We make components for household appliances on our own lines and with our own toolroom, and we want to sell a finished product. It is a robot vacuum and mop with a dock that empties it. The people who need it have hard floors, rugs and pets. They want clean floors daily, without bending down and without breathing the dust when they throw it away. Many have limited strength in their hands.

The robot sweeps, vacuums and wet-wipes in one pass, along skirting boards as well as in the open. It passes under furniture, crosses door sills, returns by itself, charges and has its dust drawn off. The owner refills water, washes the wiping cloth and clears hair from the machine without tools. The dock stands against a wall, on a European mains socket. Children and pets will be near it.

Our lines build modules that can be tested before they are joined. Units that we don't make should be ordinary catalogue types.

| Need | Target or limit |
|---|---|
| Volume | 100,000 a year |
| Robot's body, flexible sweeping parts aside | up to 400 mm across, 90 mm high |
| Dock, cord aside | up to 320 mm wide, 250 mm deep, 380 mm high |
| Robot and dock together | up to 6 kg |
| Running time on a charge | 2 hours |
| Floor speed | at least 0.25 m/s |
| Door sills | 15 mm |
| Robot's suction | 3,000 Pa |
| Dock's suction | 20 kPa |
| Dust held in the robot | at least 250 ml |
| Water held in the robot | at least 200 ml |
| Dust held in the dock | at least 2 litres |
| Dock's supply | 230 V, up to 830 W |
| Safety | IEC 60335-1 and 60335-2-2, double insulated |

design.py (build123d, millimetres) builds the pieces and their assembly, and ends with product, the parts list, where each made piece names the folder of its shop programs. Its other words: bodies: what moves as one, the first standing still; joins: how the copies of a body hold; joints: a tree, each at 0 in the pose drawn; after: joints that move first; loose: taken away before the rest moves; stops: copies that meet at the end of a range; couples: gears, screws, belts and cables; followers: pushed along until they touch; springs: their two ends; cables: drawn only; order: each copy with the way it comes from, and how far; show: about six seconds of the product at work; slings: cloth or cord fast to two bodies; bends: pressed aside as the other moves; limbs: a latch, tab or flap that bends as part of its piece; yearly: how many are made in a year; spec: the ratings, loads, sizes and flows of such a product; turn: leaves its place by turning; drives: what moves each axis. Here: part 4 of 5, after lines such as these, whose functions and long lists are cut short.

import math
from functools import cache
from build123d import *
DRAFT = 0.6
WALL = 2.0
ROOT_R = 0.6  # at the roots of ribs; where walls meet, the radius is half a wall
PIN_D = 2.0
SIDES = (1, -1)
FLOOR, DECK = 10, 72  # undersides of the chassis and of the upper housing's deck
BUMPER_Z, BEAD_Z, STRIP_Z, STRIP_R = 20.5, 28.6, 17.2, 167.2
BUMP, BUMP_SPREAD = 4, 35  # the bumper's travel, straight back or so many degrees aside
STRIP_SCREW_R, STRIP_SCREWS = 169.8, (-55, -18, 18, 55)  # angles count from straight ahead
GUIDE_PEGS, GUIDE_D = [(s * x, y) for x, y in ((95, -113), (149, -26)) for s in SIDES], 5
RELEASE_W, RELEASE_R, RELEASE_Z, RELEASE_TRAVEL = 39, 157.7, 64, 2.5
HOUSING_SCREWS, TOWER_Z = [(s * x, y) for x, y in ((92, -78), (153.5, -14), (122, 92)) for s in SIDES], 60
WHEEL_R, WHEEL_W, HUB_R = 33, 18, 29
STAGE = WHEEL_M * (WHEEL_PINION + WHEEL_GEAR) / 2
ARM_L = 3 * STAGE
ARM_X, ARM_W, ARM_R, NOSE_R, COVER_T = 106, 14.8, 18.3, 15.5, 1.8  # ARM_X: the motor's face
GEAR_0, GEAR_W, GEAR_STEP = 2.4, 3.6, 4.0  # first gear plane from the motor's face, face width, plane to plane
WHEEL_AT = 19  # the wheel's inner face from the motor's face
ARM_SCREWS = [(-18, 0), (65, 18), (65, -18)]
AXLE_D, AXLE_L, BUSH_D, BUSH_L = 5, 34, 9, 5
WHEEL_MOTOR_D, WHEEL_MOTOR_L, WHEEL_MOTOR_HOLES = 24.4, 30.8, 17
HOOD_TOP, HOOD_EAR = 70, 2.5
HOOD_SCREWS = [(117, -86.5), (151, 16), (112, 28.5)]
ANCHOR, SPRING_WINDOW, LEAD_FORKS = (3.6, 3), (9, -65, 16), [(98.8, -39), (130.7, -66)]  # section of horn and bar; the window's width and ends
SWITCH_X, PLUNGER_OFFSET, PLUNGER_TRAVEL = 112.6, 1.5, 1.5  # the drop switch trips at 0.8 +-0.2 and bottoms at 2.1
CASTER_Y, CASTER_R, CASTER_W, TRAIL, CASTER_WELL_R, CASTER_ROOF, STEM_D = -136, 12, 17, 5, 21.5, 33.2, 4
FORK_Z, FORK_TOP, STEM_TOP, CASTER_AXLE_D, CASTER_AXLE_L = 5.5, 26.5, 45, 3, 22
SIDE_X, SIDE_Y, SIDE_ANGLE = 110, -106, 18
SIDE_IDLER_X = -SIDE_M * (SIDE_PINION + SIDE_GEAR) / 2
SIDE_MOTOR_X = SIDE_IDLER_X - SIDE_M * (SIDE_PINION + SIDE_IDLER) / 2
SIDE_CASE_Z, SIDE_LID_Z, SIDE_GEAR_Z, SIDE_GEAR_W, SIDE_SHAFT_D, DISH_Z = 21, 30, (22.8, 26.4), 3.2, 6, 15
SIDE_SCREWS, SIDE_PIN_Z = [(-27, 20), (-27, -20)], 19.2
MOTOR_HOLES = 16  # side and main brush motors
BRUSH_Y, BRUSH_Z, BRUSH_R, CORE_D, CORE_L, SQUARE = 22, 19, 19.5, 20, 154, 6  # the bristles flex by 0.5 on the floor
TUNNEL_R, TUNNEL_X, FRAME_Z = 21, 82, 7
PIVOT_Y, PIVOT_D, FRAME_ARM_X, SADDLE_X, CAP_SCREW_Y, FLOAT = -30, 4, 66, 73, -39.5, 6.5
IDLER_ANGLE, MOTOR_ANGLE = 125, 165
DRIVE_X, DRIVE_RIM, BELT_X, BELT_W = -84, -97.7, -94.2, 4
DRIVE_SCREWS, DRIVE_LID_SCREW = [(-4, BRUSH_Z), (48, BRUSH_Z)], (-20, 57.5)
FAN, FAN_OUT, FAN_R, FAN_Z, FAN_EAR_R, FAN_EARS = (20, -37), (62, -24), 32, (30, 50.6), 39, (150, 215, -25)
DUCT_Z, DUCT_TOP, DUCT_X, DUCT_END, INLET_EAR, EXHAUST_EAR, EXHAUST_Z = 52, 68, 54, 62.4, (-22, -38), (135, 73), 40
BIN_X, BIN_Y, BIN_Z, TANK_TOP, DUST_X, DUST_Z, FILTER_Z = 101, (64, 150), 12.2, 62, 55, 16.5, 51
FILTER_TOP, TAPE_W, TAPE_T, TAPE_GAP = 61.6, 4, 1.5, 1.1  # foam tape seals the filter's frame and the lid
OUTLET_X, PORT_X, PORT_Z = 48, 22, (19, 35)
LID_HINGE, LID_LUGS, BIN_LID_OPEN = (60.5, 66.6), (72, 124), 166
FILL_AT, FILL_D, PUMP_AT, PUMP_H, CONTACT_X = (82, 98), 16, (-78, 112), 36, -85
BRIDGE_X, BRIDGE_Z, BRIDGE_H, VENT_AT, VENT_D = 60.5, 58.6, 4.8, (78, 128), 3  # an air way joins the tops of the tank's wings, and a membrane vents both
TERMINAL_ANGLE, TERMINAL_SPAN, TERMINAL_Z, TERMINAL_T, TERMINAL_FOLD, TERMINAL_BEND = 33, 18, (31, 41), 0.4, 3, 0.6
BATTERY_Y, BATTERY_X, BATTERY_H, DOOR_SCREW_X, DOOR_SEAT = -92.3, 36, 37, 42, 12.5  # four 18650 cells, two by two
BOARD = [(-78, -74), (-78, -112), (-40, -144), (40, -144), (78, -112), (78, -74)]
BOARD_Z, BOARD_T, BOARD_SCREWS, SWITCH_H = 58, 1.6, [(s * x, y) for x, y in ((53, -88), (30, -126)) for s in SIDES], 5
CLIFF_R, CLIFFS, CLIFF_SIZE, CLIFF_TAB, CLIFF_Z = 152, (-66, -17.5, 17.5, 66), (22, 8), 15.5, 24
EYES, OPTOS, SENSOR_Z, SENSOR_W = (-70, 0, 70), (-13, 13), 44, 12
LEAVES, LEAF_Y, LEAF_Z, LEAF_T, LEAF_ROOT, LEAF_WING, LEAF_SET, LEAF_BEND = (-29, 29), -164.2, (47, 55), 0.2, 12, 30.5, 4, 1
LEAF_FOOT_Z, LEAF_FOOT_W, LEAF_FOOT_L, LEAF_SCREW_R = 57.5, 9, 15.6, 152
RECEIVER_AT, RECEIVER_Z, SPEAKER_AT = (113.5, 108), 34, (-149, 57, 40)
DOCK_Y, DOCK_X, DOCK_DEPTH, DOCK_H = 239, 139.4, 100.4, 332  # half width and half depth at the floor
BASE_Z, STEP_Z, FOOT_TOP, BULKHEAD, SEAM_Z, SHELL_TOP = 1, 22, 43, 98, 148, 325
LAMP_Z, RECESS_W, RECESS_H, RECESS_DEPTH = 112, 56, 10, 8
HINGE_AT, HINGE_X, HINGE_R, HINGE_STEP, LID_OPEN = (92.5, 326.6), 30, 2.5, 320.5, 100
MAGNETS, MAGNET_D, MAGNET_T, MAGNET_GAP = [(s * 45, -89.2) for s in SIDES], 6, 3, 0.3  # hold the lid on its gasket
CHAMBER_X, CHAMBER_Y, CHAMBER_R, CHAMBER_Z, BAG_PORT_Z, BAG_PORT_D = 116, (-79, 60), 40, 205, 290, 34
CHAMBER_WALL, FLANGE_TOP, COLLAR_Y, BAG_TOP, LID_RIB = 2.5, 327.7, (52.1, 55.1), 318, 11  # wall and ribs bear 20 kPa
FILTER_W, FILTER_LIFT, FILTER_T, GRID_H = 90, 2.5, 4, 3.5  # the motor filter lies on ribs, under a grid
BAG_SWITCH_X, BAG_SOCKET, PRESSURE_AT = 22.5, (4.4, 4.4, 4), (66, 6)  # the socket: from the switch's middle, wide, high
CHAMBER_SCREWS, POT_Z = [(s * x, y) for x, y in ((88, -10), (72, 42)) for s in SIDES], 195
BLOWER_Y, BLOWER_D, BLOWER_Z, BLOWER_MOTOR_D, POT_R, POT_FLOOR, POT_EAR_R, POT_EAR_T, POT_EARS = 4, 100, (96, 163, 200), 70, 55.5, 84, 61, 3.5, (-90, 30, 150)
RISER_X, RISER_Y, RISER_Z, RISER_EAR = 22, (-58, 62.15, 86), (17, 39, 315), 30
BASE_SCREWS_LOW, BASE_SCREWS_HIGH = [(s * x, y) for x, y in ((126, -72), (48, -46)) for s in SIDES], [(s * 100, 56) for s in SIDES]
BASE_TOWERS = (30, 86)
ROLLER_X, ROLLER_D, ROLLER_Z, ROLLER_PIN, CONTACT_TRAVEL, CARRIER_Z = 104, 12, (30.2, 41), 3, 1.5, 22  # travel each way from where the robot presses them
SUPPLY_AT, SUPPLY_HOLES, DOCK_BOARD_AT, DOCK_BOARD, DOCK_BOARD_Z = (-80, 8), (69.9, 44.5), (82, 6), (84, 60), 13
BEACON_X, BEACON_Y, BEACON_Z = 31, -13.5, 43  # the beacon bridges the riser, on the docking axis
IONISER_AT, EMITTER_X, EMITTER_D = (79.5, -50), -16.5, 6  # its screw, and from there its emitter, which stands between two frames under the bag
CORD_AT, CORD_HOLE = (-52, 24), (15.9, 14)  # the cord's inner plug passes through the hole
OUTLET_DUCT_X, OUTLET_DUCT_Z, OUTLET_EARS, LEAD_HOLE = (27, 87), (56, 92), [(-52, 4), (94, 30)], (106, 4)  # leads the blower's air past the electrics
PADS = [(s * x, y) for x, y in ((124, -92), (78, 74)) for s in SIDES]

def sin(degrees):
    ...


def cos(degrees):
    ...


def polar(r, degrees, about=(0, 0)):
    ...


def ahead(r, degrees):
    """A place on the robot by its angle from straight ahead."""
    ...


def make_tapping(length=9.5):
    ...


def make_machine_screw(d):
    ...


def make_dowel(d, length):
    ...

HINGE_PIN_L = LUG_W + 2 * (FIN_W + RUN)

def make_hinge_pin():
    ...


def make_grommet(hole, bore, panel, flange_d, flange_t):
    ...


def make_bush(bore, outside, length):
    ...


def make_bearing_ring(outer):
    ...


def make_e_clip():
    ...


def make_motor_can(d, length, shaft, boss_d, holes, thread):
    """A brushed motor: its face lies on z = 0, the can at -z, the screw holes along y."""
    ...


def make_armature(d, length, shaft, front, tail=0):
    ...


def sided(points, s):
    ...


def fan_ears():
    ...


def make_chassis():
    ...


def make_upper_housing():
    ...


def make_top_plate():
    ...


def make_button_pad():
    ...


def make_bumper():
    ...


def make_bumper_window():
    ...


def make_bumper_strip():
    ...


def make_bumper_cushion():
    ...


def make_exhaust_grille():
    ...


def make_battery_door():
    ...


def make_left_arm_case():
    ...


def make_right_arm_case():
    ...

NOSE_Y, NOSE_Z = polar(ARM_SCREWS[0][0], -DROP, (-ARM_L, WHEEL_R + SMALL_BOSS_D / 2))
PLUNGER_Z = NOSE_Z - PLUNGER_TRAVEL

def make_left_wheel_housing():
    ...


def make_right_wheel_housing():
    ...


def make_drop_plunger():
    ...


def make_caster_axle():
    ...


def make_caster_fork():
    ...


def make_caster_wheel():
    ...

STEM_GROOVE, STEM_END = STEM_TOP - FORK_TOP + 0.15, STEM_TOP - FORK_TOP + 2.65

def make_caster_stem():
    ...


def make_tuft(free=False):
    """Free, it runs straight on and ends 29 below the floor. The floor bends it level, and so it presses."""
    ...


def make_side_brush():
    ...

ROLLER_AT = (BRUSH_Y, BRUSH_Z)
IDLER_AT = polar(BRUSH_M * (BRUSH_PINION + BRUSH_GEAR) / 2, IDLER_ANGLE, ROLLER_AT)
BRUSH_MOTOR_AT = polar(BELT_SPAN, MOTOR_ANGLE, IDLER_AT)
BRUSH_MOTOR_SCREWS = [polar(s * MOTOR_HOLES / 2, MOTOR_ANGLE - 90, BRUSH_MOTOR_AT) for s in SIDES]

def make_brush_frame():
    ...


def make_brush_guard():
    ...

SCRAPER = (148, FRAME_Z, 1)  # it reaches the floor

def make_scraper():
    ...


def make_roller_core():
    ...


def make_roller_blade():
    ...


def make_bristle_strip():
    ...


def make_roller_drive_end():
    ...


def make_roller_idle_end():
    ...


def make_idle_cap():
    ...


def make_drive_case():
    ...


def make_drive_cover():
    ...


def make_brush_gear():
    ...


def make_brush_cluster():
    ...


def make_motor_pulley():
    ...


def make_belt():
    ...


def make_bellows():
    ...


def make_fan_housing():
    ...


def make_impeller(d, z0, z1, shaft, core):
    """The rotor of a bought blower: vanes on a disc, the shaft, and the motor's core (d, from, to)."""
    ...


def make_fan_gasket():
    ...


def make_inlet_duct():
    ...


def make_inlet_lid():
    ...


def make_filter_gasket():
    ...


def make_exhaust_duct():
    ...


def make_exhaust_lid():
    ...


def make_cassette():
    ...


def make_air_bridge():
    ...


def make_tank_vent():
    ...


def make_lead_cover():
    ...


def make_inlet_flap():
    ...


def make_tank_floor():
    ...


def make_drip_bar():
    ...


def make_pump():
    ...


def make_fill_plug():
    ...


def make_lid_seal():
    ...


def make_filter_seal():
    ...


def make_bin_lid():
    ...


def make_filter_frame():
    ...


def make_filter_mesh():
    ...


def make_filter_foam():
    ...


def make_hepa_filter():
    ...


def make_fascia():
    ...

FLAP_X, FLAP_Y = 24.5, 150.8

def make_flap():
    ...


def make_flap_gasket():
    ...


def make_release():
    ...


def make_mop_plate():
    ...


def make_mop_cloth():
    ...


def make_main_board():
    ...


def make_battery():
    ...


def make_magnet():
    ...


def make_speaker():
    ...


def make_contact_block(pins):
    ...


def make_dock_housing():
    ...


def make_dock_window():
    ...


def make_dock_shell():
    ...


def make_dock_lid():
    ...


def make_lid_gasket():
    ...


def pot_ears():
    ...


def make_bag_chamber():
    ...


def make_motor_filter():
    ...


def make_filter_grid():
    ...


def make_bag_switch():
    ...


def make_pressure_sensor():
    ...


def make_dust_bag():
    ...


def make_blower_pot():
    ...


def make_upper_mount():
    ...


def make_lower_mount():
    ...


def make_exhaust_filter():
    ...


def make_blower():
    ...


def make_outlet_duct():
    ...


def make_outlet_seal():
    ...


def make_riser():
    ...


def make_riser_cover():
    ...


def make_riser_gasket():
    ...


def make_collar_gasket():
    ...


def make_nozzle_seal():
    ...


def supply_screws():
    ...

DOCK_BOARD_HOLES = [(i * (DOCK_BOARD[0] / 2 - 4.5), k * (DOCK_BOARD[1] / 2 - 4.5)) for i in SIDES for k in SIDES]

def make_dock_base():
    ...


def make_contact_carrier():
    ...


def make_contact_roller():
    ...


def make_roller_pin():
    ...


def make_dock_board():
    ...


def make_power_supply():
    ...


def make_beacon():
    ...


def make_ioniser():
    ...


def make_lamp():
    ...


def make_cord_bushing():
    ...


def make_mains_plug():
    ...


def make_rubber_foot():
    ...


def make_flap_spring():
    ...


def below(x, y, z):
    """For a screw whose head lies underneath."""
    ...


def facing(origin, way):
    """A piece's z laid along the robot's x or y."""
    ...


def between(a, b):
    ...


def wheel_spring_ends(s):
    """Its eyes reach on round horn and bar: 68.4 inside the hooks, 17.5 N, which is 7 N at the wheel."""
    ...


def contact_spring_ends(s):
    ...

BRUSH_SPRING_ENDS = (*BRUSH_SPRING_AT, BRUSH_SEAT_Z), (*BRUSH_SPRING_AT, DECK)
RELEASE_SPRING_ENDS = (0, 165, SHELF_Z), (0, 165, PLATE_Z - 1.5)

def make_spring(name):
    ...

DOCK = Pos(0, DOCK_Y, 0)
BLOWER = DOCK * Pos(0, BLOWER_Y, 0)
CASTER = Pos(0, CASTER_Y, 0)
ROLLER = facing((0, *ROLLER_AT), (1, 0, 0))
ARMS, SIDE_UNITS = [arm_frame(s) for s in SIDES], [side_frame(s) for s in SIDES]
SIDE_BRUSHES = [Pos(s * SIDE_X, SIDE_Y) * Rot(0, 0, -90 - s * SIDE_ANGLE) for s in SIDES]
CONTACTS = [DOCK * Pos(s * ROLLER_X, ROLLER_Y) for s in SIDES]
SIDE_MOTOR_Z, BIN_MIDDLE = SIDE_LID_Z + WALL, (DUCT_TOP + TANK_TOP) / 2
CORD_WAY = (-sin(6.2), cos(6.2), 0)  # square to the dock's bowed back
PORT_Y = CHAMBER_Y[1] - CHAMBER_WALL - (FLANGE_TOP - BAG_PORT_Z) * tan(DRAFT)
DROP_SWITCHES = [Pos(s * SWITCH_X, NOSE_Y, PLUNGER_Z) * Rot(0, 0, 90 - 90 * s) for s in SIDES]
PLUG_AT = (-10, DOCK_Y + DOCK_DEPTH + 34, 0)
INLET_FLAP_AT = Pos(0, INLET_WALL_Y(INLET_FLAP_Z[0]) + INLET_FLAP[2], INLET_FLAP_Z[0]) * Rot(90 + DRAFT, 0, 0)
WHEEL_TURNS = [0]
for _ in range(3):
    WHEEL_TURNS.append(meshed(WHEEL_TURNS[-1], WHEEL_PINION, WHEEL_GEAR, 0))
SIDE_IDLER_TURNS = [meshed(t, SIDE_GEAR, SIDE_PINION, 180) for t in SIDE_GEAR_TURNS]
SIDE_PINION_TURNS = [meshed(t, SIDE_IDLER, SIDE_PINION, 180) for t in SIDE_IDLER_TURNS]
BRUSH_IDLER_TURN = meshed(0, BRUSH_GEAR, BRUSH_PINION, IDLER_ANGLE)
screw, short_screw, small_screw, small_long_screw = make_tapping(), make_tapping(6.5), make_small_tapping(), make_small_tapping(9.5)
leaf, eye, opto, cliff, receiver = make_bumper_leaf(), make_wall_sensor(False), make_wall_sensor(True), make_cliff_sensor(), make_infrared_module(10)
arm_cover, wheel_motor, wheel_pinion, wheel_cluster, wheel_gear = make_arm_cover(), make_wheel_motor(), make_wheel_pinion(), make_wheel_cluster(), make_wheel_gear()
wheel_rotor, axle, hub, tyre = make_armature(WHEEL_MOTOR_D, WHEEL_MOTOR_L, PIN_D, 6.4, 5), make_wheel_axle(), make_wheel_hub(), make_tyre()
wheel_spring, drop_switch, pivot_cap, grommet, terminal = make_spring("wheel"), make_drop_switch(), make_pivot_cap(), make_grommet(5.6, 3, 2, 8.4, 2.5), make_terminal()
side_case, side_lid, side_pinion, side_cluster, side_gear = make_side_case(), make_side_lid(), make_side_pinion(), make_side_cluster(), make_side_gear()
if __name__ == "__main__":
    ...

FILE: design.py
    side_motor, side_rotor, side_brush, tuft = make_motor_can(32, 19.5, PIN_D, 6, MOTOR_HOLES, 2.5), make_armature(32, 19.5, PIN_D, 5.6), make_side_brush(), make_tuft()
    blade, bristles, hinge_pin, magnet = make_roller_blade(), make_bristle_strip(), make_hinge_pin(), make_magnet()
    carrier, roller, roller_pin, contact_spring, foot = make_contact_carrier(), make_contact_roller(), make_roller_pin(), make_spring("contact"), make_rubber_foot()
    brush_motor = facing((DRIVE_X, *BRUSH_MOTOR_AT), (-1, 0, 0)) * Rot(0, 0, 180 - MOTOR_ANGLE)
    assembly = Compound(children=[
        DOCK * make_dock_housing(),  # Dock housing-1
        DOCK * make_dock_window(),  # Dock window-1
        DOCK * facing((0, -95, LAMP_Z), (0, -1, 0)) * make_lamp(),  # Status lamp-1
        DOCK * make_dock_shell(),  # Dock shell-1
        DOCK * make_bag_chamber(),  # Bag chamber-1
        *[DOCK * below(*p, POT_Z - WALL) * screw for p in CHAMBER_SCREWS],  # Chamber screw
        BLOWER * make_upper_mount(),  # Upper blower ring-1
        BLOWER * make_lower_mount(),  # Lower blower ring-1
        BLOWER * make_blower(),  # Blower stator-1
        BLOWER * make_impeller(BLOWER_D - 14, BLOWER_Z[1] + 16, BLOWER_Z[2] - 8, 8, (39, BLOWER_Z[0] + 16.1, BLOWER_Z[1] - 6.1)),  # Blower rotor-1
        BLOWER * make_blower_pot(),  # Blower pot-1
        BLOWER * Pos(0, 0, POT_FLOOR + WALL) * make_exhaust_filter(),  # Exhaust filter-1
        BLOWER * Pos(0, 0, OUTLET_DUCT_Z[1] - TAPE_W - 0.5) * make_outlet_seal(),  # Outlet seal-1
        *[DOCK * below(*p, POT_Z - POT_EAR_T) * screw for p in pot_ears()],  # Pot screw
        DOCK * make_outlet_duct(),  # Outlet duct-1
        *[DOCK * below(*p, OUTLET_DUCT_Z[1] - WALL) * screw for p in OUTLET_EARS],  # Outlet screw
        DOCK * Pos(0, 0, CHAMBER_Z + CHAMBER_WALL + FILTER_LIFT) * make_motor_filter(),  # Motor filter-1
        DOCK * Pos(0, 0, CHAMBER_Z + CHAMBER_WALL + FILTER_LIFT + FILTER_T) * make_filter_grid(),  # Filter grid-1
        DOCK * make_bag_switch(),  # Bag switch-1
        DOCK * Pos(*PRESSURE_AT, CHAMBER_Z) * make_pressure_sensor(),  # Pressure sensor-1
        DOCK * facing((0, PORT_Y, BAG_PORT_Z), (0, -cos(DRAFT), sin(DRAFT))) * make_collar_gasket(),  # Collar gasket-1
        DOCK * make_dust_bag(),  # Dust bag-1
        DOCK * make_dock_lid(),  # Dock lid-1
        DOCK * Pos(0, 0, DOCK_H - 5.2) * make_lid_gasket(),  # Lid gasket-1
        *[DOCK * facing((s * (HINGE_X + HINGE_PIN_L / 2), *HINGE_AT), (s, 0, 0)) * hinge_pin for s in SIDES],  # Lid pin
        *[DOCK * Pos(*p, SHELL_TOP + MAGNET_GAP) * magnet for p in MAGNETS],  # Lid magnet
        *[DOCK * Pos(*p, SHELL_TOP - MAGNET_T) * magnet for p in MAGNETS],  # Shell magnet
        DOCK * make_dock_base(),  # Dock base-1
        *[DOCK * below(*p, z - WALL) * screw for points, z in zip((BASE_SCREWS_LOW, BASE_SCREWS_HIGH), BASE_TOWERS) for p in points],  # Base screw
        *[DOCK * Pos(*p, BASE_Z) * foot for p in PADS],  # Rubber foot
        DOCK * make_riser(),  # Riser-1
        DOCK * make_riser_cover(),  # Riser cover-1
        *[DOCK * Pos(s * RISER_EAR, 20, RISER_Z[0] + 3.15) * screw for s in SIDES],  # Riser screw
        DOCK * facing((0, RISER_Y[1] + 0.3, BAG_PORT_Z), (0, -1, 0)) * make_riser_gasket(),  # Riser gasket-1
        DOCK * make_nozzle_seal(),  # Nozzle seal-1
        *[at * carrier for at in CONTACTS],  # Contact carrier
        *[at * Pos(0, 0, ROLLER_Z[0]) * roller for at in CONTACTS],  # Contact roller
        *[at * Pos(0, 0, ROLLER_Z[1] + 0.15) * roller_pin for at in CONTACTS],  # Roller pin
        *[between(*contact_spring_ends(s)) * contact_spring for s in SIDES],  # Contact spring
        DOCK * Pos(*SUPPLY_AT, DOCK_BOARD_Z) * make_power_supply(),  # Power supply-1
        *[DOCK * Pos(*p, DOCK_BOARD_Z + BOARD_T) * screw for p in supply_screws()],  # Supply screw
        DOCK * Pos(*DOCK_BOARD_AT, DOCK_BOARD_Z) * make_dock_board(),  # Dock board-1
        *[DOCK * Pos(*DOCK_BOARD_AT) * Pos(*p, DOCK_BOARD_Z + BOARD_T) * screw for p in DOCK_BOARD_HOLES],  # Dock board screw
        DOCK * Pos(0, BEACON_Y, BEACON_Z) * make_beacon(),  # Beacon-1
        DOCK * Pos(*IONISER_AT, CHAMBER_Z) * make_ioniser(),  # Ioniser-1
        *[DOCK * at * screw for at in [Pos(s * BEACON_X, BEACON_Y, BEACON_Z + WALL) for s in SIDES] + [below(*IONISER_AT, POT_Z - WALL)]],  # Module screw
        DOCK * Plane((CORD_AT[0] - 0.13, 97.45, CORD_AT[1]), x_dir=(cos(6.2), sin(6.2), 0), z_dir=CORD_WAY).location * make_cord_bushing(),  # Cord bushing-1
        Pos(*PLUG_AT) * make_mains_plug(),  # Mains plug-1

        Location() * make_chassis(),  # Chassis-1
        Location() * make_upper_housing(),  # Upper housing-1
        *[below(*p, TOWER_Z - WALL) * screw for p in HOUSING_SCREWS],  # Housing screw
        Location() * make_top_plate(),  # Top plate-1
        Location() * make_button_pad(),  # Button pad-1
        Location() * make_exhaust_grille(),  # Exhaust grille-1
        Location() * make_bumper(),  # Bumper-1
        Location() * make_bumper_window(),  # Bumper window-1
        Location() * make_bumper_cushion(),  # Bumper cushion-1
        Location() * make_bumper_strip(),  # Bumper strip-1
        *[below(*ahead(STRIP_SCREW_R, a), BUMPER_Z - 1.5) * small_screw for a in STRIP_SCREWS],  # Strip screw
        *[Rot(0, 0, a) * leaf for a in LEAVES],  # Bumper leaf
        *[Pos(*ahead(LEAF_SCREW_R, a), LEAF_FOOT_Z + LEAF_T) * short_screw for a in LEAVES],  # Leaf screw
        *[Rot(0, 0, a) * eye for a in EYES],  # Obstacle sensor
        *[Rot(0, 0, a) * opto for a in OPTOS],  # Bump sensor
        *[Rot(0, 0, a) * Pos(0, -CLIFF_R) * cliff for a in CLIFFS],  # Cliff sensor
        *[Rot(0, 0, a) * Pos(CLIFF_TAB, -CLIFF_R, CLIFF_Z + WALL) * screw for a in CLIFFS],  # Cliff screw
        *[Pos(s * RECEIVER_AT[0], RECEIVER_AT[1], RECEIVER_Z) * receiver for s in SIDES],  # Beacon receiver
        *[Pos(s * RECEIVER_AT[0], RECEIVER_AT[1], RECEIVER_Z + WALL) * screw for s in SIDES],  # Receiver screw
        facing((SPEAKER_AT[0] + 0.28, *SPEAKER_AT[1:]), (1, 0, 0)) * make_speaker(),  # Speaker-1
        Pos(0, BATTERY_Y, FLOOR + WALL) * make_battery(),  # Battery-1
        Location() * make_battery_door(),  # Battery door-1
        *[below(s * DOOR_SCREW_X, BATTERY_Y, DOOR_SEAT) * screw for s in SIDES],  # Door screw
        Pos(0, 0, BOARD_Z) * make_main_board(),  # Main board-1
        *[Pos(*p, BOARD_Z + BOARD_T) * screw for p in BOARD_SCREWS],  # Board screw
        Pos(CONTACT_X, BIN_Y[0] + 1, TANK_TOP) * make_contact_block(True),  # Spring contacts-1

        ARMS[0] * make_left_arm_case(),  # Left arm case-1
        ARMS[1] * make_right_arm_case(),  # Right arm case-1
        *[at * arm_cover for at in ARMS],  # Arm cover
        *[at * Pos(*p, ARM_W + COVER_T) * small_long_screw for at in ARMS for p in ARM_SCREWS],  # Arm screw
        *[at * wheel_motor for at in ARMS],  # Wheel motor
        *[at * wheel_rotor for at in ARMS],  # Wheel rotor
        *[at * Pos(0, k * WHEEL_MOTOR_HOLES / 2, WALL) * make_machine_screw(3) for at in ARMS for k in SIDES],  # Wheel motor screw
        *[at * Pos(0, 0, GEAR_0 - 0.1) * wheel_pinion for at in ARMS],  # Wheel pinion
        *[at * Pos(k * STAGE, 0, 0.3) * make_dowel(PIN_D, 16) for at in ARMS for k in (1, 2)],  # Gear pin
        *[at * Pos(k * STAGE, 0, GEAR_0 + (k - 1) * GEAR_STEP) * Rot(0, 0, WHEEL_TURNS[k]) * wheel_cluster for at in ARMS for k in (1, 2)],  # Wheel cluster
        *[at * Pos(ARM_L, 0, GEAR_0 + 2 * GEAR_STEP) * Rot(0, 0, WHEEL_TURNS[3]) * wheel_gear for at in ARMS],  # Wheel gear
        *[at * Pos(ARM_L, 0, z) * make_bush(AXLE_D, BUSH_D, BUSH_L) for at in ARMS for z in (0, ARM_W)],  # Axle bush
        *[at * Pos(ARM_L, 0, 0.3) * axle for at in ARMS],  # Wheel axle
        *[at * Pos(ARM_L, 0, WHEEL_AT) * hub for at in ARMS],  # Wheel hub
        *[at * Pos(ARM_L, 0, WHEEL_AT) * tyre for at in ARMS],  # Tyre
        Location() * make_left_wheel_housing(),  # Left wheel housing-1
        Location() * make_right_wheel_housing(),  # Right wheel housing-1
        *[Pos(*p, WHEEL_R + HOOD_EAR) * screw for s in SIDES for p in sided(HOOD_SCREWS, s)],  # Wheel housing screw
        *[between(*wheel_spring_ends(s)) * wheel_spring for s in SIDES],  # Suspension spring
        *[at * drop_switch for at in DROP_SWITCHES],  # Drop switch
        *[at * make_drop_plunger() for at in DROP_SWITCHES],  # Drop plunger
        CASTER * make_caster_fork(),  # Caster fork-1
        CASTER * facing((0, TRAIL, CASTER_R), (1, 0, 0)) * make_caster_wheel(),  # Caster wheel-1

        CASTER * facing((CASTER_AXLE_L / 2, TRAIL, CASTER_R), (1, 0, 0)) * make_caster_axle(),  # Caster axle-1
        CASTER * Pos(0, 0, FORK_TOP) * make_caster_stem(),  # Caster stem-1
        CASTER * Pos(0, 0, FORK_TOP + STEM_GROOVE + 0.02) * make_e_clip(),  # Caster clip-1

        *[at * side_case for at in SIDE_UNITS],  # Side gear case
        *[at * side_lid for at in SIDE_UNITS],  # Side gear lid
        *[at * Pos(*p, SIDE_MOTOR_Z) * make_tapping(16) for at in SIDE_UNITS for p in SIDE_SCREWS],  # Side case screw
        *[at * below(SIDE_MOTOR_X, 0, SIDE_MOTOR_Z) * side_motor for at in SIDE_UNITS],  # Side motor
        *[at * below(SIDE_MOTOR_X, 0, SIDE_MOTOR_Z) * side_rotor for at in SIDE_UNITS],  # Side rotor
        *[at * below(SIDE_MOTOR_X, k * MOTOR_HOLES / 2, SIDE_LID_Z) * make_machine_screw(2.5) for at in SIDE_UNITS for k in SIDES],  # Side motor screw
        *[at * Pos(SIDE_MOTOR_X, 0, SIDE_GEAR_Z[1]) * Rot(0, 0, t) * side_pinion for at, t in zip(SIDE_UNITS, SIDE_PINION_TURNS)],  # Side pinion
        *[at * Pos(SIDE_IDLER_X, 0, SIDE_PIN_Z) * make_dowel(PIN_D, 12) for at in SIDE_UNITS],  # Side gear pin
        *[at * Pos(SIDE_IDLER_X, 0, SIDE_GEAR_Z[0]) * Rot(0, 0, t) * side_cluster for at, t in zip(SIDE_UNITS, SIDE_IDLER_TURNS)],  # Side cluster
        *[at * side_gear for at in SIDE_BRUSHES],  # Side gear
        *[at * side_brush for at in SIDE_BRUSHES],  # Side brush
        *[at * Rot(0, 0, 120 * k) * tuft for at in SIDE_BRUSHES for k in range(3)],  # Side tuft

        Location() * make_brush_frame(),  # Brush frame-1
        Location() * make_brush_guard(),  # Brush guard-1
        facing((0, BRUSH_Y + 18, FRAME_Z - SCRAPER[1] / 2), (0, -1, 0)) * make_scraper(),  # Scraper-1
        *[Pos(s * SADDLE_X, CAP_SCREW_Y, BRUSH_Z) * pivot_cap for s in SIDES],  # Pivot cap
        *[Pos(s * SADDLE_X, CAP_SCREW_Y, BRUSH_Z + WALL) * screw for s in SIDES],  # Cap screw
        between(*BRUSH_SPRING_ENDS) * make_spring("brush"),  # Brush frame spring-1
        ROLLER * make_roller_core(),  # Roller core-1
        *[ROLLER * Rot(0, 0, 120 * k) * blade for k in range(3)],  # Roller blade
        *[ROLLER * Rot(0, 0, 120 * k + 60) * bristles for k in range(3)],  # Bristle strip
        facing((-CORE_L / 2, *ROLLER_AT), (-1, 0, 0)) * make_roller_drive_end(),  # Roller drive end-1
        ROLLER * Pos(0, 0, CORE_L / 2) * make_roller_idle_end(),  # Roller idle end-1
        ROLLER * Pos(0, 0, TUNNEL_X - 1.75) * make_idle_cap(),  # Idle cap-1
        ROLLER * Pos(0, 0, TUNNEL_X - 1.75) * make_bush(4, 8, 4),  # Idle bush-1
        Location() * make_drive_case(),  # Brush drive case-1
        Location() * make_drive_cover(),  # Brush drive cover-1
        *[facing((DRIVE_RIM - COVER_T, *p), (-1, 0, 0)) * make_tapping(22) for p in DRIVE_SCREWS],  # Drive screw
        facing((DRIVE_RIM - COVER_T, *DRIVE_LID_SCREW), (-1, 0, 0)) * small_screw,  # Drive cover screw-1
        brush_motor * make_motor_can(27.7, 37.8, 2.3, 10, MOTOR_HOLES, 2.5),  # Brush motor-1
        brush_motor * make_armature(27.7, 37.8, 2.3, 12),  # Brush rotor-1
        *[facing((DRIVE_X - WALL, *p), (-1, 0, 0)) * make_machine_screw(2.5) for p in BRUSH_MOTOR_SCREWS],  # Brush motor screw
        facing((0, *BRUSH_MOTOR_AT), (1, 0, 0)) * make_motor_pulley(),  # Motor pulley-1
        facing((0, *IDLER_AT), (1, 0, 0)) * Rot(0, 0, BRUSH_IDLER_TURN) * make_brush_cluster(),  # Brush cluster-1
        facing((DRIVE_X - 0.05, *IDLER_AT), (-1, 0, 0)) * make_dowel(PIN_D, 16),  # Brush gear pin-1
        ROLLER * make_brush_gear(),  # Brush gear-1
        ROLLER * Pos(0, 0, DRIVE_X - WALL) * make_bearing_ring(outer=True),  # Brush bearing outer ring-1
        ROLLER * Pos(0, 0, DRIVE_X - WALL) * make_bearing_ring(outer=False),  # Brush bearing inner ring-1
        Location() * make_belt(),  # Belt-1
        Location() * make_bellows(),  # Bellows-1

        Location() * make_fan_housing(),  # Fan housing-1
        Pos(*FAN) * make_impeller(2 * FAN_R - 8, FAN_Z[0] + 3, FAN_Z[1] - 3, 3, (19, 18.1, 26.9)),  # Fan rotor-1
        *[Pos(*p, FAN_Z[0] - 2.5) * grommet for p in fan_ears()],  # Fan grommet
        *[Pos(*p, FAN_Z[0] + 4.5) * make_tapping(16) for p in fan_ears()],  # Fan screw
        Pos(0, 0, FAN_Z[1]) * make_fan_gasket(),  # Fan gasket-1
        Location() * make_inlet_duct(),  # Inlet duct-1
        Location() * make_inlet_lid(),  # Inlet duct lid-1
        facing((0, DUCT_END - 0.05, BIN_MIDDLE), (0, 1, 0)) * make_filter_gasket(),  # Inlet gasket-1
        Location() * make_exhaust_duct(),  # Exhaust duct-1
        Location() * make_exhaust_lid(),  # Exhaust duct lid-1
        *[Pos(*p, DUCT_TOP) * screw for p in (INLET_EAR, EXHAUST_EAR)],  # Duct screw

        Location() * make_cassette(),  # Cassette-1
        Location() * make_tank_floor(),  # Tank floor-1
        Location() * make_drip_bar(),  # Drip bar-1
        Location() * make_air_bridge(),  # Air bridge-1
        Pos(*VENT_AT, TANK_TOP) * make_tank_vent(),  # Tank vent-1
        Location() * make_lead_cover(),  # Lead cover-1
        INLET_FLAP_AT * make_inlet_flap(),  # Inlet flap-1
        Pos(*PUMP_AT, BIN_Z) * make_pump(),  # Pump-1
        Pos(*FILL_AT, TANK_TOP) * make_fill_plug(),  # Fill plug-1
        Pos(*PUMP_AT, TANK_TOP - 3) * make_grommet(4, 2.5, 1, 6.5, 1.2),  # Lead grommet-1
        Pos(CONTACT_X, BIN_Y[0] + 1, TANK_TOP) * make_contact_block(False),  # Contact pads-1
        Location() * make_filter_frame(),  # Filter frame-1
        Pos(0, 0, FILTER_TOP - TAPE_W - 1) * make_filter_seal(),  # Filter seal-1
        Pos(0, 0, FILTER_Z + 1.2) * make_filter_mesh(),  # Filter mesh-1
        Pos(0, 0, FILTER_Z + 1.7) * make_filter_foam(),  # Filter foam-1
        Pos(0, 0, FILTER_Z + 4.7) * make_hepa_filter(),  # HEPA filter-1
        Location() * make_bin_lid(),  # Bin lid-1
        Pos(0, 0, DUCT_TOP - ROOT_R - TAPE_W) * make_lid_seal(),  # Lid seal-1
        *[facing((LID_HINGE[0], y - s * HINGE_PIN_L / 2, LID_HINGE[1]), (0, -s, 0)) * hinge_pin for y, s in zip(LID_LUGS, SIDES)],  # Bin lid pin
        Location() * make_fascia(),  # Fascia-1
        *[Rot(0, 0, -s * TERMINAL_ANGLE) * terminal for s in SIDES],  # Charging terminal
        Location() * make_flap(),  # Emptying flap-1
        facing((0, FLAP_Y, sum(PORT_Z) / 2), (0, -1, 0)) * make_flap_gasket(),  # Flap gasket-1
        Location() * make_flap_spring(),  # Flap spring-1
        Location() * make_release(),  # Release button-1
        between(*RELEASE_SPRING_ENDS) * make_spring("release"),  # Release spring-1
        Location() * make_mop_plate(),  # Mop plate-1
        Location() * make_mop_cloth(),  # Mop cloth-1
    ])


# ================================================================ the product
def made(name, material, finish, **more):
    return {name: {"folder": name.lower().replace(" ", "_"), "material": material, "finish": finish, **more}}


def bought(names, what, **more):
    return {name: {"bought": what, **more} for name in ([names] if isinstance(names, str) else names)}


def unit(name, what, material, finish, grams, **more):
    return bought(name, what, material=material, finish=finish, grams=grams, **more)


def tapped(d, pitch, spacing):
    return [{"male": False, "d": d, "pitch": pitch, "from": [0, s * spacing / 2, 0], "to": [0, s * spacing / 2, -3.5]} for s in SIDES]


def copies(name, count, first=1):
    return [f"{name}-{first + k}" for k in range(count)]


def of_side(n, *kinds):
    """The copies of side n (1 left, 2 right); a kind is a name, or (name, copies a side)."""
    kinds = [(k, 1) if isinstance(k, str) else k for k in kinds]
    return [c for name, count in kinds for c in copies(name, count, (n - 1) * count + 1)]


def ones(*names):
    return [f"{name}-1" for name in names]


def hinge(name, on, at, axis, **more):
    return {"name": name, "type": "hinge", "on": on, "moves": name, "at": list(at), "axis": list(axis), **more}


def slide(name, on, at, axis, travel, **more):
    return {"name": name, "type": "slide", "on": on, "moves": name, "at": list(at), "axis": list(axis), "range": [0, travel], **more}


def geared(follows, drive, teeth, drive_teeth, wheel, driver):
    return {"follows": follows, "drive": drive, "ratio": -drive_teeth / teeth, "between": [wheel, driver]}


def put(what, way=None, travel=100, **more):
    return {"put": [what] if isinstance(what, str) else what, **({"from": list(way), "travel": travel} if way else {}), **more}


def group(name, *steps):
    return {"group": name, "steps": list(steps)}


def cable(d, colour, *runs):
    """Runs are (body, point, point, ...); the cable heads from each point's neighbour to the other."""
    points = [(run[0], Vector(p) + (Vector(0, DOCK_Y, 0) if run[0] == "dock" or "carrier" in run[0] else Vector())) for run in runs for p in run[1:]]
    heading = lambda k: (points[min(k + 1, len(points) - 1)][1] - points[k][1]).normalized() if k == 0 else (points[k][1] - points[k - 1][1]).normalized()
    ways = [heading(k) if k in (0, len(points) - 1) else (heading(k) + heading(k + 1)).normalized() for k in range(len(points))]
    return {"d": d, "finish": colour, "through": [[body, list(p), list(way)] for (body, p), way in zip(points, ways)]}


def leads(d, colours, *runs):
    """Cores that lie side by side along one way."""
    through, across, sides = cable(d, "", *runs)["through"], Vector(1, 0, 0), []
    for _, _, way in through:
        level = Vector(way).cross(Vector(UP))
        across = level.normalized() * math.copysign(1, level.dot(across)) if level.length > 0.5 else across
        sides.append(across)
    cores = colours.split()
    shifted = lambda k: [[body, list(Vector(p) + side * (k - (len(cores) - 1) / 2) * d * 1.05), way] for (body, p, way), side in zip(through, sides)]
    return [{"d": d, "finish": f"{colour} rubber", "through": shifted(k)} for k, colour in enumerate(cores)]


def forked(cores, *tails):
    """Each core begins at a tag of its own, and joins the lead at its second point; a tail is (body, tag, point, ...)."""
    return [{**core, "through": cable(core["d"], "", (*tail, core["through"][1][1]))["through"][:-1] + core["through"][1:]} for core, tail in zip(cores, tails)]


WHITE, BLACK, GREY, SMOKED, DARK = "#f4f4f6 plastic", "#1b1b1d plastic", "#b4b4b2 plastic", "#34302e plastic", "#0c0c0e plastic"
ACETAL, NYLON_GEAR = "acetal (POM)", "#e9e4d4 plastic"
UP, DOWN, FRONT, REAR, LEFT, RIGHT = (0, 0, 1), (0, 0, -1), (0, -1, 0), (0, 1, 0), (1, 0, 0), (-1, 0, 0)
PAIR, THREE_CORES, SENSOR_CORES = "red black", "red black white", "red black blue white"  # the blue one pulses a sensor's emitter
HANDS = [(1, 1, "left"), (2, -1, "right")]
WHEEL_MOTOR = "brushed DC motor 370, 14.4 V 5 W, 5200 rpm, knurled shaft, with Hall encoder"
SIDE_MOTOR = "brushed DC motor 500, 14.4 V 1.5 W, 5000 rpm, knurled shaft"
BRUSH_MOTOR = "brushed DC motor 385, 14.4 V 12 W, 9500 rpm, knurled shaft"
FAN_UNIT = "brushless fan motor 14.4 V 30 W with impeller, scroll and driver, 3000 Pa"
BLOWER_UNIT = "through-flow vacuum motor 230 V 800 W with impeller, double insulated, with thermostat and thermal fuse"
MICROSWITCH = "sealed long-stroke microswitch 13.3 x 6.5 x 5.3, 2 A, trips at 0.8 of 2.1 mm"
FOAM_TAPE = "self-adhesive foam tape 4 x 1.5"
BRUSH_BEARING = "sealed ball bearing 6701-2RS, 12 x 18 x 4"
OUT = {"travel.slide": 320}  # the robot has left the dock
CASSETTE_OUT = {**OUT, "release": RELEASE_TRAVEL, "cassette": 130}

# Sockets on the main board, in the robot's x and y, one for each unit. The tall plugs of battery, fan and main brush lie flat, at the rear edge.
SIDE_SOCKETS = {"wheel": (62.5, -79.5), "beacon": (73.5, -80), "drop": (73.5, -87), "cliff": (73.5, -95), "eye": (73.5, -104.5), "side": (65, -114), "nose": (51, -129), "bump": (43, -135.5)}
SOCKETS = {
    "battery": (-8, -83), "fan": (8, -80.5), "brush": (-24, -80.5), "cassette": (-38, -79.5), "speaker": (30, -79.5), "eye": (18, -139),
    **{f"{hand} {name}": (s * x, y) for n, s, hand in HANDS for name, (x, y) in SIDE_SOCKETS.items()},
}
SOCKET_Z = BOARD_Z + BOARD_T + 1
DOCK_SOCKETS = {
    "cord": (-20, 24), "supply": (-6, 24), "blower": (8, 24),
    "24 V": (-26, -24), "rollers": (-12, -24), "beacon": (0, -24), "lamp": (12, -24), "ioniser": (24, -24), "pressure": (38, -15.5), "bag": (38, -6.5),
}


def socket(name):
    return (*SOCKETS[name], SOCKET_Z)


def edge_socket(name):
    x, y = SOCKETS[name]
    return (x, BOARD[0][1] + 5, SOCKET_Z + 2.5), (x, y, SOCKET_Z + 1)


def through_fork(k, s, z):
    x, y = LEAD_FORKS[k]
    return (s * x, y + 5, z), (s * x, y - 5, z)


def side_tag(s, k):
    """A side motor's front tag (k = -1) or its rear one."""
    return s * (SIDE_X + SIDE_MOTOR_X), SIDE_Y + k * 10.7, 53


def brush_tag(k):
    return DRIVE_X + 40, *polar(k * 9.2, MOTOR_ANGLE - 90, BRUSH_MOTOR_AT)


def switch_pin(s, k):
    """A drop switch's common pin (k = -1), or the one that closes to it (0)."""
    return s * (SWITCH_X + k * 5.08), NOSE_Y, PLUNGER_Z + 11.5


def service_loop(k):
    """Down through the dock's bulkhead, and slack enough for the base to stand 120 lower."""
    x, y = LEAD_HOLE[0] + 3.4 * k, LEAD_HOLE[1]
    return (x, y, BULKHEAD + 10), (x, y, BULKHEAD - 6), (x + 4, y + 18, 80), (x + 9, y + 38, 68), (x + 11, y + 34, 48), (x + 12, y + 10, 50), (x + 12, y, 72), (x + 10, y - 14, 80), (x + 8, y - 22, 62)


def dock_socket(name, aside=0):
    return DOCK_BOARD_AT[0] + DOCK_SOCKETS[name][0] + aside, DOCK_BOARD_AT[1] + DOCK_SOCKETS[name][1], DOCK_BOARD_Z + BOARD_T + 1


def wheel_steps(n, s, hand):
    out, into, case = (s, 0, 0), (-s, 0, 0), f"{hand.title()} arm case-1"
    return [
        group(f"{hand} axle", put(f"Wheel axle-{n}"), put(f"Wheel gear-{n}", into, 20)),
        group(f"{hand} cover", put(f"Arm cover-{n}"), put(f"Axle bush-{2 * n}", out, 10)),
        group(f"{hand} wheel", put(f"Wheel hub-{n}"), put(f"Tyre-{n}", in_place="poured")),  # injected over the hub
        group(f"{hand} arm", put(case), put(f"Axle bush-{2 * n - 1}", out, 20), put(of_side(n, ("Gear pin", 2)), out, 20), put(of_side(n, "Wheel motor", "Wheel rotor"), into, 20),
              put(of_side(n, ("Wheel motor screw", 2)), out, 20), put(f"Wheel pinion-{n}", out, 20), put(f"Wheel cluster-{2 * n - 1}", out, 20), put(f"Wheel cluster-{2 * n}", out, 20), put(f"@{hand} axle", out, 20),
              put(f"@{hand} cover", out, 30), put(of_side(n, ("Arm screw", 3)), out, 25), put(f"@{hand} wheel", out, 20)),
        group(f"{hand} wheel housing", put(f"{hand.title()} wheel housing-1"), put(of_side(n, "Drop switch", "Drop plunger"), DOWN, 35)),
    ]


def side_steps(n, hand):
    return [
        group(f"{hand} side lid", put(of_side(n, "Side motor", "Side rotor")), put(f"Side pinion-{n}", DOWN, 10), put(f"Side gear lid-{n}", DOWN, 10), put(of_side(n, ("Side motor screw", 2)), DOWN, 10)),
        group(f"{hand} side drive", put(f"Side gear case-{n}"), put(f"Side gear pin-{n}", UP, 15), put(f"Side gear-{n}", UP, 25), put(f"Side cluster-{n}", UP, 15), put(f"@{hand} side lid", UP, 10)),
        group(f"{hand} side brush", put(of_side(n, ("Side tuft", 3))), put(f"Side brush-{n}", in_place="poured")),  # injected over the tufts
    ]


def contact_steps(n, hand):
    return group(f"{hand} contact", put(f"Contact carrier-{n}"), put(f"Contact roller-{n}", UP, 20), put(f"Roller pin-{n}", UP, 25), put(f"Contact spring-{n}", REAR, 15))


product = {
    "name": "Robot vacuum and mop with emptying dock",
    "yearly": 100000,
    "pieces": {
        **made("Dock housing", "ABS V0", WHITE), **made("Dock window", "PC", DARK), **made("Dock shell", "ABS V0", WHITE), **made("Bag chamber", "ABS V0", WHITE),
        **made("Dock lid", "ABS", WHITE), **made("Dock base", "ABS V0", WHITE), **made("Blower pot", "PP V0", BLACK), **made("Riser", "ABS V0", GREY), **made("Riser cover", "ABS V0", GREY),
        **made("Upper blower ring", "foam", "black foam"), **made("Lower blower ring", "rubber EPDM", "black rubber"), **made("Nozzle seal", "rubber EPDM", "black rubber"),
        **made("Exhaust filter", "foam", "black foam"), **made("Motor filter", "foam", "black foam"), **made("Lid gasket", "foam", "grey foam"), **made("Riser gasket", "foam", "black foam"),
        **made("Collar gasket", "foam", "black foam"), **bought(["Lid magnet", "Shell magnet"], "MAGNET 6x3"),
        **made("Outlet duct", "ABS V0", BLACK), **made("Filter grid", "ABS", GREY), **unit("Bag switch", MICROSWITCH + ", with socket", "PBT", BLACK, 0.9),
        **unit("Pressure sensor", "vacuum sensor module, 0 to -40 kPa, 5 V, with socket", "PBT", BLACK, 1.2), **unit("Outlet seal", FOAM_TAPE, "foam", "black foam", 0.15),
        **made("Contact carrier", "ABS V0", "#3a3a3c plastic"), **made("Contact roller", "brass C360", "nickel"), **made("Roller pin", "brass C260", "nickel"),
        **made("Contact spring", "stainless steel 304", "stainless steel"), **made("Dock board", "FR4", "green circuit board"),
        **unit("Blower stator", BLOWER_UNIT, "steel", "zinc steel", 520), **unit("Blower rotor", BLOWER_UNIT, "steel", "aluminium", 230),
        **unit("Dust bag", "dust bag 3 l with card collar", "fabric", "white fabric", 25), **unit("Ioniser", "potted ioniser module 24 V 1 W", "ABS", BLACK, 12),
        **unit("Power supply", "open frame power supply 230 V to 24 V, 1.25 A, 30 W", "circuit board", "green circuit board", 68),
        **unit("Beacon", "infrared beacon module, two beams, 5 V", "PC", DARK, 4), **unit("Cord bushing", "strain relief bushing, hole 15.9 x 14, round cord 6", "PA6", BLACK, 2.5),
        **unit("Mains plug", "mains plug CEE 7/17 on 1.5 m cord 2 x 0.75 mm2", "PVC", WHITE, 100), **bought("Status lamp", "LED 3", finish="#555558 plastic"),
        **bought("Rubber foot", "FOOT 10x1"), **made("Lid pin", "stainless steel 304", "stainless steel", folder="hinge_pin"),

        **made("Chassis", "ABS", BLACK), **made("Upper housing", "ABS", WHITE), **made("Top plate", "ABS", WHITE), **made("Button pad", "silicone", "#8e8e8e rubber"),
        **made("Exhaust grille", "ABS", DARK), **made("Bumper", "ABS", WHITE), **made("Bumper window", "PC", DARK), **made("Bumper strip", "ABS", BLACK),
        **made("Bumper leaf", "stainless spring steel 301", "stainless steel", flexible=True), **made("Battery door", "ABS", BLACK), **made("Main board", "FR4", "green circuit board"),
        **unit("Bumper cushion", "self-adhesive rubber strip 5 x 0.8, 510 long", "rubber", "#ececee rubber", 2),
        **unit("Obstacle sensor", "infrared proximity sensor module 3.3 V", "PC", DARK, 3), **unit("Bump sensor", "slotted optical switch module 3.3 V", "PC", BLACK, 3),
        **unit("Cliff sensor", "reflective infrared floor sensor module 3.3 V", "PC", "#6c6c70 plastic", 3), **unit("Beacon receiver", "infrared receiver module 38 kHz 3.3 V", "PC", DARK, 2),
        **unit("Speaker", "mylar cone voice prompt driver, 28 across, 5 deep, 8 ohm, 0.5 W", "steel", "zinc steel", 6),
        **unit("Battery", "lithium-ion battery pack 4 x 18650, 14.4 V 2600 mAh, with protection board, thermistor and keyed socket", "lithium cells", "#3d74c4 plastic", 195),
        **unit("Spring contacts", "spring-pin connector, 4 poles, 2 A", "PA6", BLACK, 1), **unit("Contact pads", "pad connector for spring pins, 4 poles, 2 A", "PA6", BLACK, 1),

        **made("Left arm case", "ABS", GREY), **made("Right arm case", "ABS", GREY), **made("Arm cover", "ABS", GREY), **made("Left wheel housing", "ABS", BLACK), **made("Right wheel housing", "ABS", BLACK),
        **made("Wheel pinion", ACETAL, NYLON_GEAR), **made("Wheel cluster", ACETAL, NYLON_GEAR), **made("Wheel gear", "PA6", NYLON_GEAR), **made("Wheel axle", "cold-heading steel C10C", "zinc steel"),
        **made("Wheel hub", "ABS", "#4a4a4c plastic"), **made("Tyre", "TPE", "black rubber"), **made("Suspension spring", "spring steel", "steel"),
        **unit("Wheel motor", WHEEL_MOTOR, "steel", "zinc steel", 42, threads=tapped(3, 0.5, WHEEL_MOTOR_HOLES)), **unit("Wheel rotor", WHEEL_MOTOR, "steel", "steel", 16),
        **unit("Axle bush", "sintered bronze bush 5 x 9 x 5", "sintered bronze", "bronze", 1.5), **unit("Drop switch", MICROSWITCH, "PBT", BLACK, 0.6), **unit("Drop plunger", MICROSWITCH, "PBT", WHITE, 0.01),
        **bought("Gear pin", "ISO2338 2x16"), **bought("Wheel motor screw", "ISO7045 M3x5"),  # the motors' screws have a locking patch
        **made("Caster fork", "PA6", BLACK), **made("Caster wheel", ACETAL, BLACK), **made("Caster stem", "cold-heading steel C10C", "zinc steel"),
        **made("Caster axle", "cold-heading steel C10C", "zinc steel"), **bought("Caster clip", "DIN6799 3.2"),

        **made("Side gear case", ACETAL, BLACK), **made("Side gear lid", "ABS", BLACK), **made("Side pinion", "brass C360", "brass"), **made("Side cluster", ACETAL, NYLON_GEAR),
        **made("Side gear", "PA6", NYLON_GEAR), **made("Side brush", "TPU", "#d8d8d8 plastic"), **unit("Side tuft", "bundle of nylon bristles 2.4 x 59", "PA6", "#e6e6e6 plastic", 0.2, flexible=True),
        **unit("Side motor", SIDE_MOTOR, "steel", "zinc steel", 32, threads=tapped(2.5, 0.45, MOTOR_HOLES)), **unit("Side rotor", SIDE_MOTOR, "steel", "steel", 13),
        **bought("Side gear pin", "ISO2338 2x12"), **bought(["Side motor screw", "Brush motor screw"], "ISO7045 M2.5x5"),

        **made("Brush frame", "ABS", BLACK), **made("Brush guard", "ABS", "#4a4a4c plastic"), **made("Scraper", "rubber NBR", "black rubber"), **made("Pivot cap", ACETAL, BLACK),
        **made("Brush frame spring", "stainless steel 304", "stainless steel"), **made("Roller core", "ABS", "#4a4a4c plastic"), **made("Roller blade", "TPE", "#e0602c rubber"),
        **made("Roller drive end", ACETAL, GREY), **made("Roller idle end", ACETAL, GREY), **made("Idle cap", "ABS", GREY), **made("Brush drive case", ACETAL, BLACK), **made("Brush drive cover", ACETAL, BLACK),
        **made("Motor pulley", ACETAL, NYLON_GEAR), **made("Brush cluster", ACETAL, NYLON_GEAR), **made("Brush gear", "PA6", NYLON_GEAR), **made("Bellows", "silicone", "black rubber"),
        **unit("Bristle strip", "nylon strip brush 154 x 12", "PA6", BLACK, 2), **unit("Idle bush", "sintered bronze bush 4 x 8 x 4", "sintered bronze", "bronze", 1),
        **unit("Brush motor", BRUSH_MOTOR, "steel", "zinc steel", 53, threads=tapped(2.5, 0.45, MOTOR_HOLES)), **unit("Brush rotor", BRUSH_MOTOR, "steel", "steel", 22),
        **unit("Belt", "timing belt GT2, 4 wide, endless, 120 long", "rubber", "black rubber", 0.8), **bought("Brush gear pin", "ISO2338 2x16"),
        **unit("Brush bearing outer ring", BRUSH_BEARING, "steel", "steel", 2.1), **unit("Brush bearing inner ring", BRUSH_BEARING, "steel", "steel", 1),

        **unit("Fan housing", FAN_UNIT, "PBT", "#8a8a88 plastic", 65), **unit("Fan rotor", FAN_UNIT, "PBT", BLACK, 25), **unit("Fan grommet", "rubber grommet with spacer sleeve, hole 5.6, panel 2", "rubber", "black rubber", 0.4),
        **made("Fan gasket", "foam", "black foam"), **made("Inlet duct", "ABS", GREY), **made("Inlet duct lid", "ABS", GREY), **made("Inlet gasket", "foam", "black foam"),
        **made("Exhaust duct", "ABS", GREY), **made("Exhaust duct lid", "ABS", GREY),

        # the smoked pieces are of a clear grade of ABS, tinted
        **made("Cassette", "ABS", SMOKED), **made("Tank floor", "ABS", SMOKED), **made("Drip bar", "ABS", SMOKED), **made("Fill plug", "silicone", "grey rubber"), **made("Bin lid", "ABS", SMOKED),
        **made("Filter frame", "ABS", GREY), **made("Filter mesh", "fabric", "white fabric"), **made("Filter foam", "foam", "black foam"), **made("Fascia", "ABS", SMOKED),
        **made("Charging terminal", "brass C260", "nickel", set=True), **made("Emptying flap", "ABS", BLACK), **made("Flap gasket", "rubber NBR", "black rubber"), **made("Release button", "ABS", WHITE),
        **made("Release spring", "stainless steel 304", "stainless steel"), **made("Mop plate", "ABS", BLACK), **made("Mop cloth", "fabric", "grey fabric"),
        **unit("Pump", "submersible micro metering pump 14.4 V 0.5 W, 1 to 4 ml/min", "POM", WHITE, 18), **unit("HEPA filter", "pleated HEPA filter 105 x 76.5 x 6 with foam edge seal", "paper", "white paper", 8),
        **unit("Flap spring", "torsion spring 0.35 x 3.3", "stainless steel 304", "stainless steel", 0.06, flexible=True), **made("Bin lid pin", "stainless steel 304", "stainless steel", folder="hinge_pin"),
        **unit("Lead grommet", "sealing rubber grommet, hole 4, panel 1, tight on a 2.6 cable", "rubber", "black rubber", 0.1),
        **unit("Tank vent", "self-adhesive vent membrane, ePTFE on polyester fleece, 8 across, passes air and no water", "fabric", "white fabric", 0.02),
        **made("Air bridge", "ABS", SMOKED), **made("Lead cover", "ABS", SMOKED), **made("Inlet flap", "rubber NBR", "black rubber"),
        **unit("Filter seal", FOAM_TAPE, "foam", "black foam", 0.2), **unit("Lid seal", FOAM_TAPE, "foam", "black foam", 0.2),

        **bought(["Chamber screw", "Pot screw", "Base screw", "Riser screw", "Housing screw", "Door screw", "Board screw", "Wheel housing screw", "Duct screw"], "TAPPING 2.9x9.5"),
        **bought(["Module screw", "Cliff screw", "Receiver screw", "Cap screw", "Supply screw", "Dock board screw", "Outlet screw"], "TAPPING 2.9x9.5"),
        **bought("Leaf screw", "TAPPING 2.9x6.5"), **bought(["Fan screw", "Side case screw"], "TAPPING 2.9x16"), **bought("Drive screw", "TAPPING 2.9x22"),
        **bought(["Strip screw", "Drive cover screw"], "TAPPING 2.2x6.5"), **bought("Arm screw", "TAPPING 2.2x9.5"),
    },
    "bodies": {
        "dock": ones("Dock housing"),
        "dock lid": [*ones("Dock lid", "Lid gasket"), *copies("Lid pin", 2), *copies("Lid magnet", 2)],
        "blower": ones("Blower rotor"),
        "bag": ones("Dust bag"),
        "robot": [
            *ones("Chassis", "Upper housing", "Top plate", "Button pad", "Exhaust grille", "Speaker", "Battery", "Battery door", "Main board", "Spring contacts", "Left wheel housing", "Right wheel housing"),
            *ones("Bellows", "Brush frame spring", "Fan housing", "Fan gasket", "Inlet duct", "Inlet duct lid", "Inlet gasket", "Exhaust duct", "Exhaust duct lid"),
            *copies("Obstacle sensor", 3), *copies("Fan grommet", 3), *copies("Fan screw", 3),
            *[c for n in (1, 2) for c in of_side(
                n, ("Housing screw", 3), "Bumper leaf", "Leaf screw", "Bump sensor", ("Cliff sensor", 2), ("Cliff screw", 2), "Beacon receiver", "Receiver screw", "Door screw", ("Board screw", 2),
                ("Wheel housing screw", 3), "Suspension spring", "Drop switch", "Side gear case", "Side gear lid", ("Side case screw", 2), "Side motor", ("Side motor screw", 2), "Side gear pin",
                "Pivot cap", "Cap screw", "Duct screw")],
        ],
        "bumper": [*ones("Bumper", "Bumper window", "Bumper cushion", "Bumper strip"), *copies("Strip screw", 4)],
        **{f"{hand} {name}": pieces for n, s, hand in HANDS for name, pieces in {
            "arm": [f"{hand.title()} arm case-1", *of_side(n, "Arm cover", ("Arm screw", 3), "Wheel motor", ("Wheel motor screw", 2), ("Gear pin", 2), ("Axle bush", 2))],
            "wheel": of_side(n, "Wheel axle", "Wheel gear", "Wheel hub", "Tyre"),
            "plunger": of_side(n, "Drop plunger"),
            "second gear": [f"Wheel cluster-{2 * n}"],
            "first gear": [f"Wheel cluster-{2 * n - 1}"],
            "wheel rotor": of_side(n, "Wheel rotor", "Wheel pinion"),
            "side brush": of_side(n, "Side gear", "Side brush", ("Side tuft", 3)),
            "side idler": of_side(n, "Side cluster"),
            "side rotor": of_side(n, "Side rotor", "Side pinion"),
            "carrier": of_side(n, "Contact carrier", "Roller pin"),
            "contact roller": of_side(n, "Contact roller"),
        }.items()},
        "caster": ones("Caster fork", "Caster stem", "Caster axle", "Caster clip"),
        "caster wheel": ones("Caster wheel"),
        "brush frame": [
            *ones("Brush frame", "Brush guard", "Scraper", "Idle cap", "Idle bush", "Brush drive case", "Brush drive cover", "Drive cover screw", "Brush motor", "Brush gear pin", "Belt"),
            *ones("Brush bearing outer ring"), *copies("Drive screw", 2), *copies("Brush motor screw", 2),
        ],
        "main brush": [*ones("Roller core", "Roller drive end", "Roller idle end", "Brush gear", "Brush bearing inner ring"), *copies("Roller blade", 3), *copies("Bristle strip", 3)],
        "brush idler": ones("Brush cluster"),
        "brush rotor": ones("Brush rotor", "Motor pulley"),
        "fan": ones("Fan rotor"),
        "cassette": [
            *ones("Cassette", "Tank floor", "Drip bar", "Pump", "Fill plug", "Contact pads", "Filter frame", "Filter mesh", "Filter foam", "HEPA filter", "Fascia", "Flap spring", "Release spring", "Mop plate", "Mop cloth"),
            *ones("Filter seal", "Lead grommet", "Air bridge", "Tank vent", "Lead cover", "Inlet flap"), *copies("Charging terminal", 2),
        ],
        "bin lid": [*ones("Bin lid", "Lid seal"), *copies("Bin lid pin", 2)],
        "flap": ones("Emptying flap", "Flap gasket"),
        "release": ones("Release button"),
    },
    "joins": [
        *[[f"{a}-1", f"{b}-1", how] for a, b, how in [
            ("Dock window", "Dock housing", "glue"), ("Bumper window", "Bumper", "glue"),
            ("Status lamp", "Dock housing", "glue"), ("Lid gasket", "Dock lid", "glue"), ("Riser cover", "Riser", "weld"), ("Riser gasket", "Riser", "glue"), ("Collar gasket", "Bag chamber", "glue"),
            ("Nozzle seal", "Dock housing", "press"), ("Upper blower ring", "Bag chamber", "glue"), ("Cord bushing", "Dock housing", "snap"),
            ("Bag switch", "Bag chamber", "glue"), ("Pressure sensor", "Bag chamber", "glue"), ("Outlet seal", "Outlet duct", "glue"),
            ("Top plate", "Upper housing", "glue"),  # by double-sided tape, so that it peels off
            ("Bumper cushion", "Bumper", "glue"), ("Exhaust grille", "Upper housing", "weld"), ("Speaker", "Chassis", "glue"), ("Spring contacts", "Chassis", "glue"),
            ("Caster stem", "Caster fork", "press"), ("Caster axle", "Caster fork", "press"), ("Brush guard", "Brush frame", "snap"), ("Scraper", "Brush guard", "glue"),
            ("Roller drive end", "Roller core", "press"), ("Roller idle end", "Roller core", "press"), ("Idle bush", "Idle cap", "press"), ("Motor pulley", "Brush rotor", "press"),
            ("Brush bearing outer ring", "Brush drive case", "press"), ("Brush bearing inner ring", "Brush gear", "press"),
            ("Brush gear pin", "Brush drive case", "press"), ("Bellows", "Chassis", "press"), ("Fan gasket", "Fan housing", "glue"), ("Inlet duct lid", "Inlet duct", "weld"), ("Inlet gasket", "Inlet duct", "glue"),
            ("Exhaust duct lid", "Exhaust duct", "weld"), ("Tank floor", "Cassette", "weld"), ("Drip bar", "Tank floor", "weld"), ("Fill plug", "Cassette", "press"),
            ("Contact pads", "Cassette", "glue"), ("Fascia", "Cassette", "weld"), ("Flap gasket", "Emptying flap", "glue"), ("Filter seal", "Filter frame", "glue"), ("Lid seal", "Bin lid", "glue"),
            ("Mop plate", "Tank floor", "snap"), ("Air bridge", "Cassette", "weld"), ("Lead cover", "Cassette", "weld"), ("Tank vent", "Cassette", "glue"), ("Inlet flap", "Cassette", "glue"),
            ("Mop cloth", "Mop plate", "glue"),  # by hook-and-loop tape, so that it comes off for washing
        ]],
        *[[f"Rubber foot-{k}", "Dock base-1", "glue"] for k in (1, 2, 3, 4)],

        *[pair for n, s, hand in HANDS for pair in [
            [f"Lid pin-{n}", "Dock lid-1", "press"], [f"Lid magnet-{n}", "Dock lid-1", "glue"], [f"Shell magnet-{n}", "Dock shell-1", "glue"], [f"Roller pin-{n}", f"Contact carrier-{n}", "press"],
            [f"Bin lid pin-{n}", "Bin lid-1", "press"], [f"Charging terminal-{n}", "Fascia-1", "stake"],  # its tabs are folded, not upset
            [f"Wheel pinion-{n}", f"Wheel rotor-{n}", "press"], [f"Wheel gear-{n}", f"Wheel axle-{n}", "press"], [f"Wheel hub-{n}", f"Wheel axle-{n}", "press"], [f"Tyre-{n}", f"Wheel hub-{n}", "overmould"],
            *[[c, f"{hand.title()} arm case-1", "press"] for c in [*of_side(n, ("Gear pin", 2)), f"Axle bush-{2 * n - 1}"]], [f"Axle bush-{2 * n}", f"Arm cover-{n}", "press"],
            [f"Drop switch-{n}", f"{hand.title()} wheel housing-1", "snap"], [f"Side pinion-{n}", f"Side rotor-{n}", "press"], [f"Side gear pin-{n}", f"Side gear case-{n}", "press"],
            [f"Side brush-{n}", f"Side gear-{n}", "snap"], *[[f"Side brush-{n}", c, "overmould"] for c in of_side(n, ("Side tuft", 3))],
        ]],
    ],
    "joints": [
        # The robot only stands at the dock. Its wheels take it anywhere on the floor
        {"name": "travel", "type": "turn-slide", "on": "dock", "moves": "robot", "at": [0, 0, WHEEL_R], "axis": FRONT, "about": UP, "range": {"slide": [0, 400], "turn": [-180, 180]}, "after": OUT, "loose": True},
        hinge("dock lid", "dock", (0, DOCK_Y + HINGE_AT[0], HINGE_AT[1]), RIGHT, range=[0, LID_OPEN], holds_by="hand"),  # magnets hold it shut; open, it rests past centre
        hinge("blower", "dock", (0, DOCK_Y + BLOWER_Y, BLOWER_Z[1]), UP),
        slide("bag", "dock", (0, DOCK_Y + sum(COLLAR_Y) / 2, BAG_PORT_Z - 25), UP, 115, comes_out=True, after={"dock lid": LID_OPEN}, holds_by="load"),  # by its collar, between the rails and the gasket
        slide("bumper", "robot", (0, GUIDE_PEGS[0][1], 75.5), REAR, BUMP),  # it also gives aslant, within BUMP_SPREAD
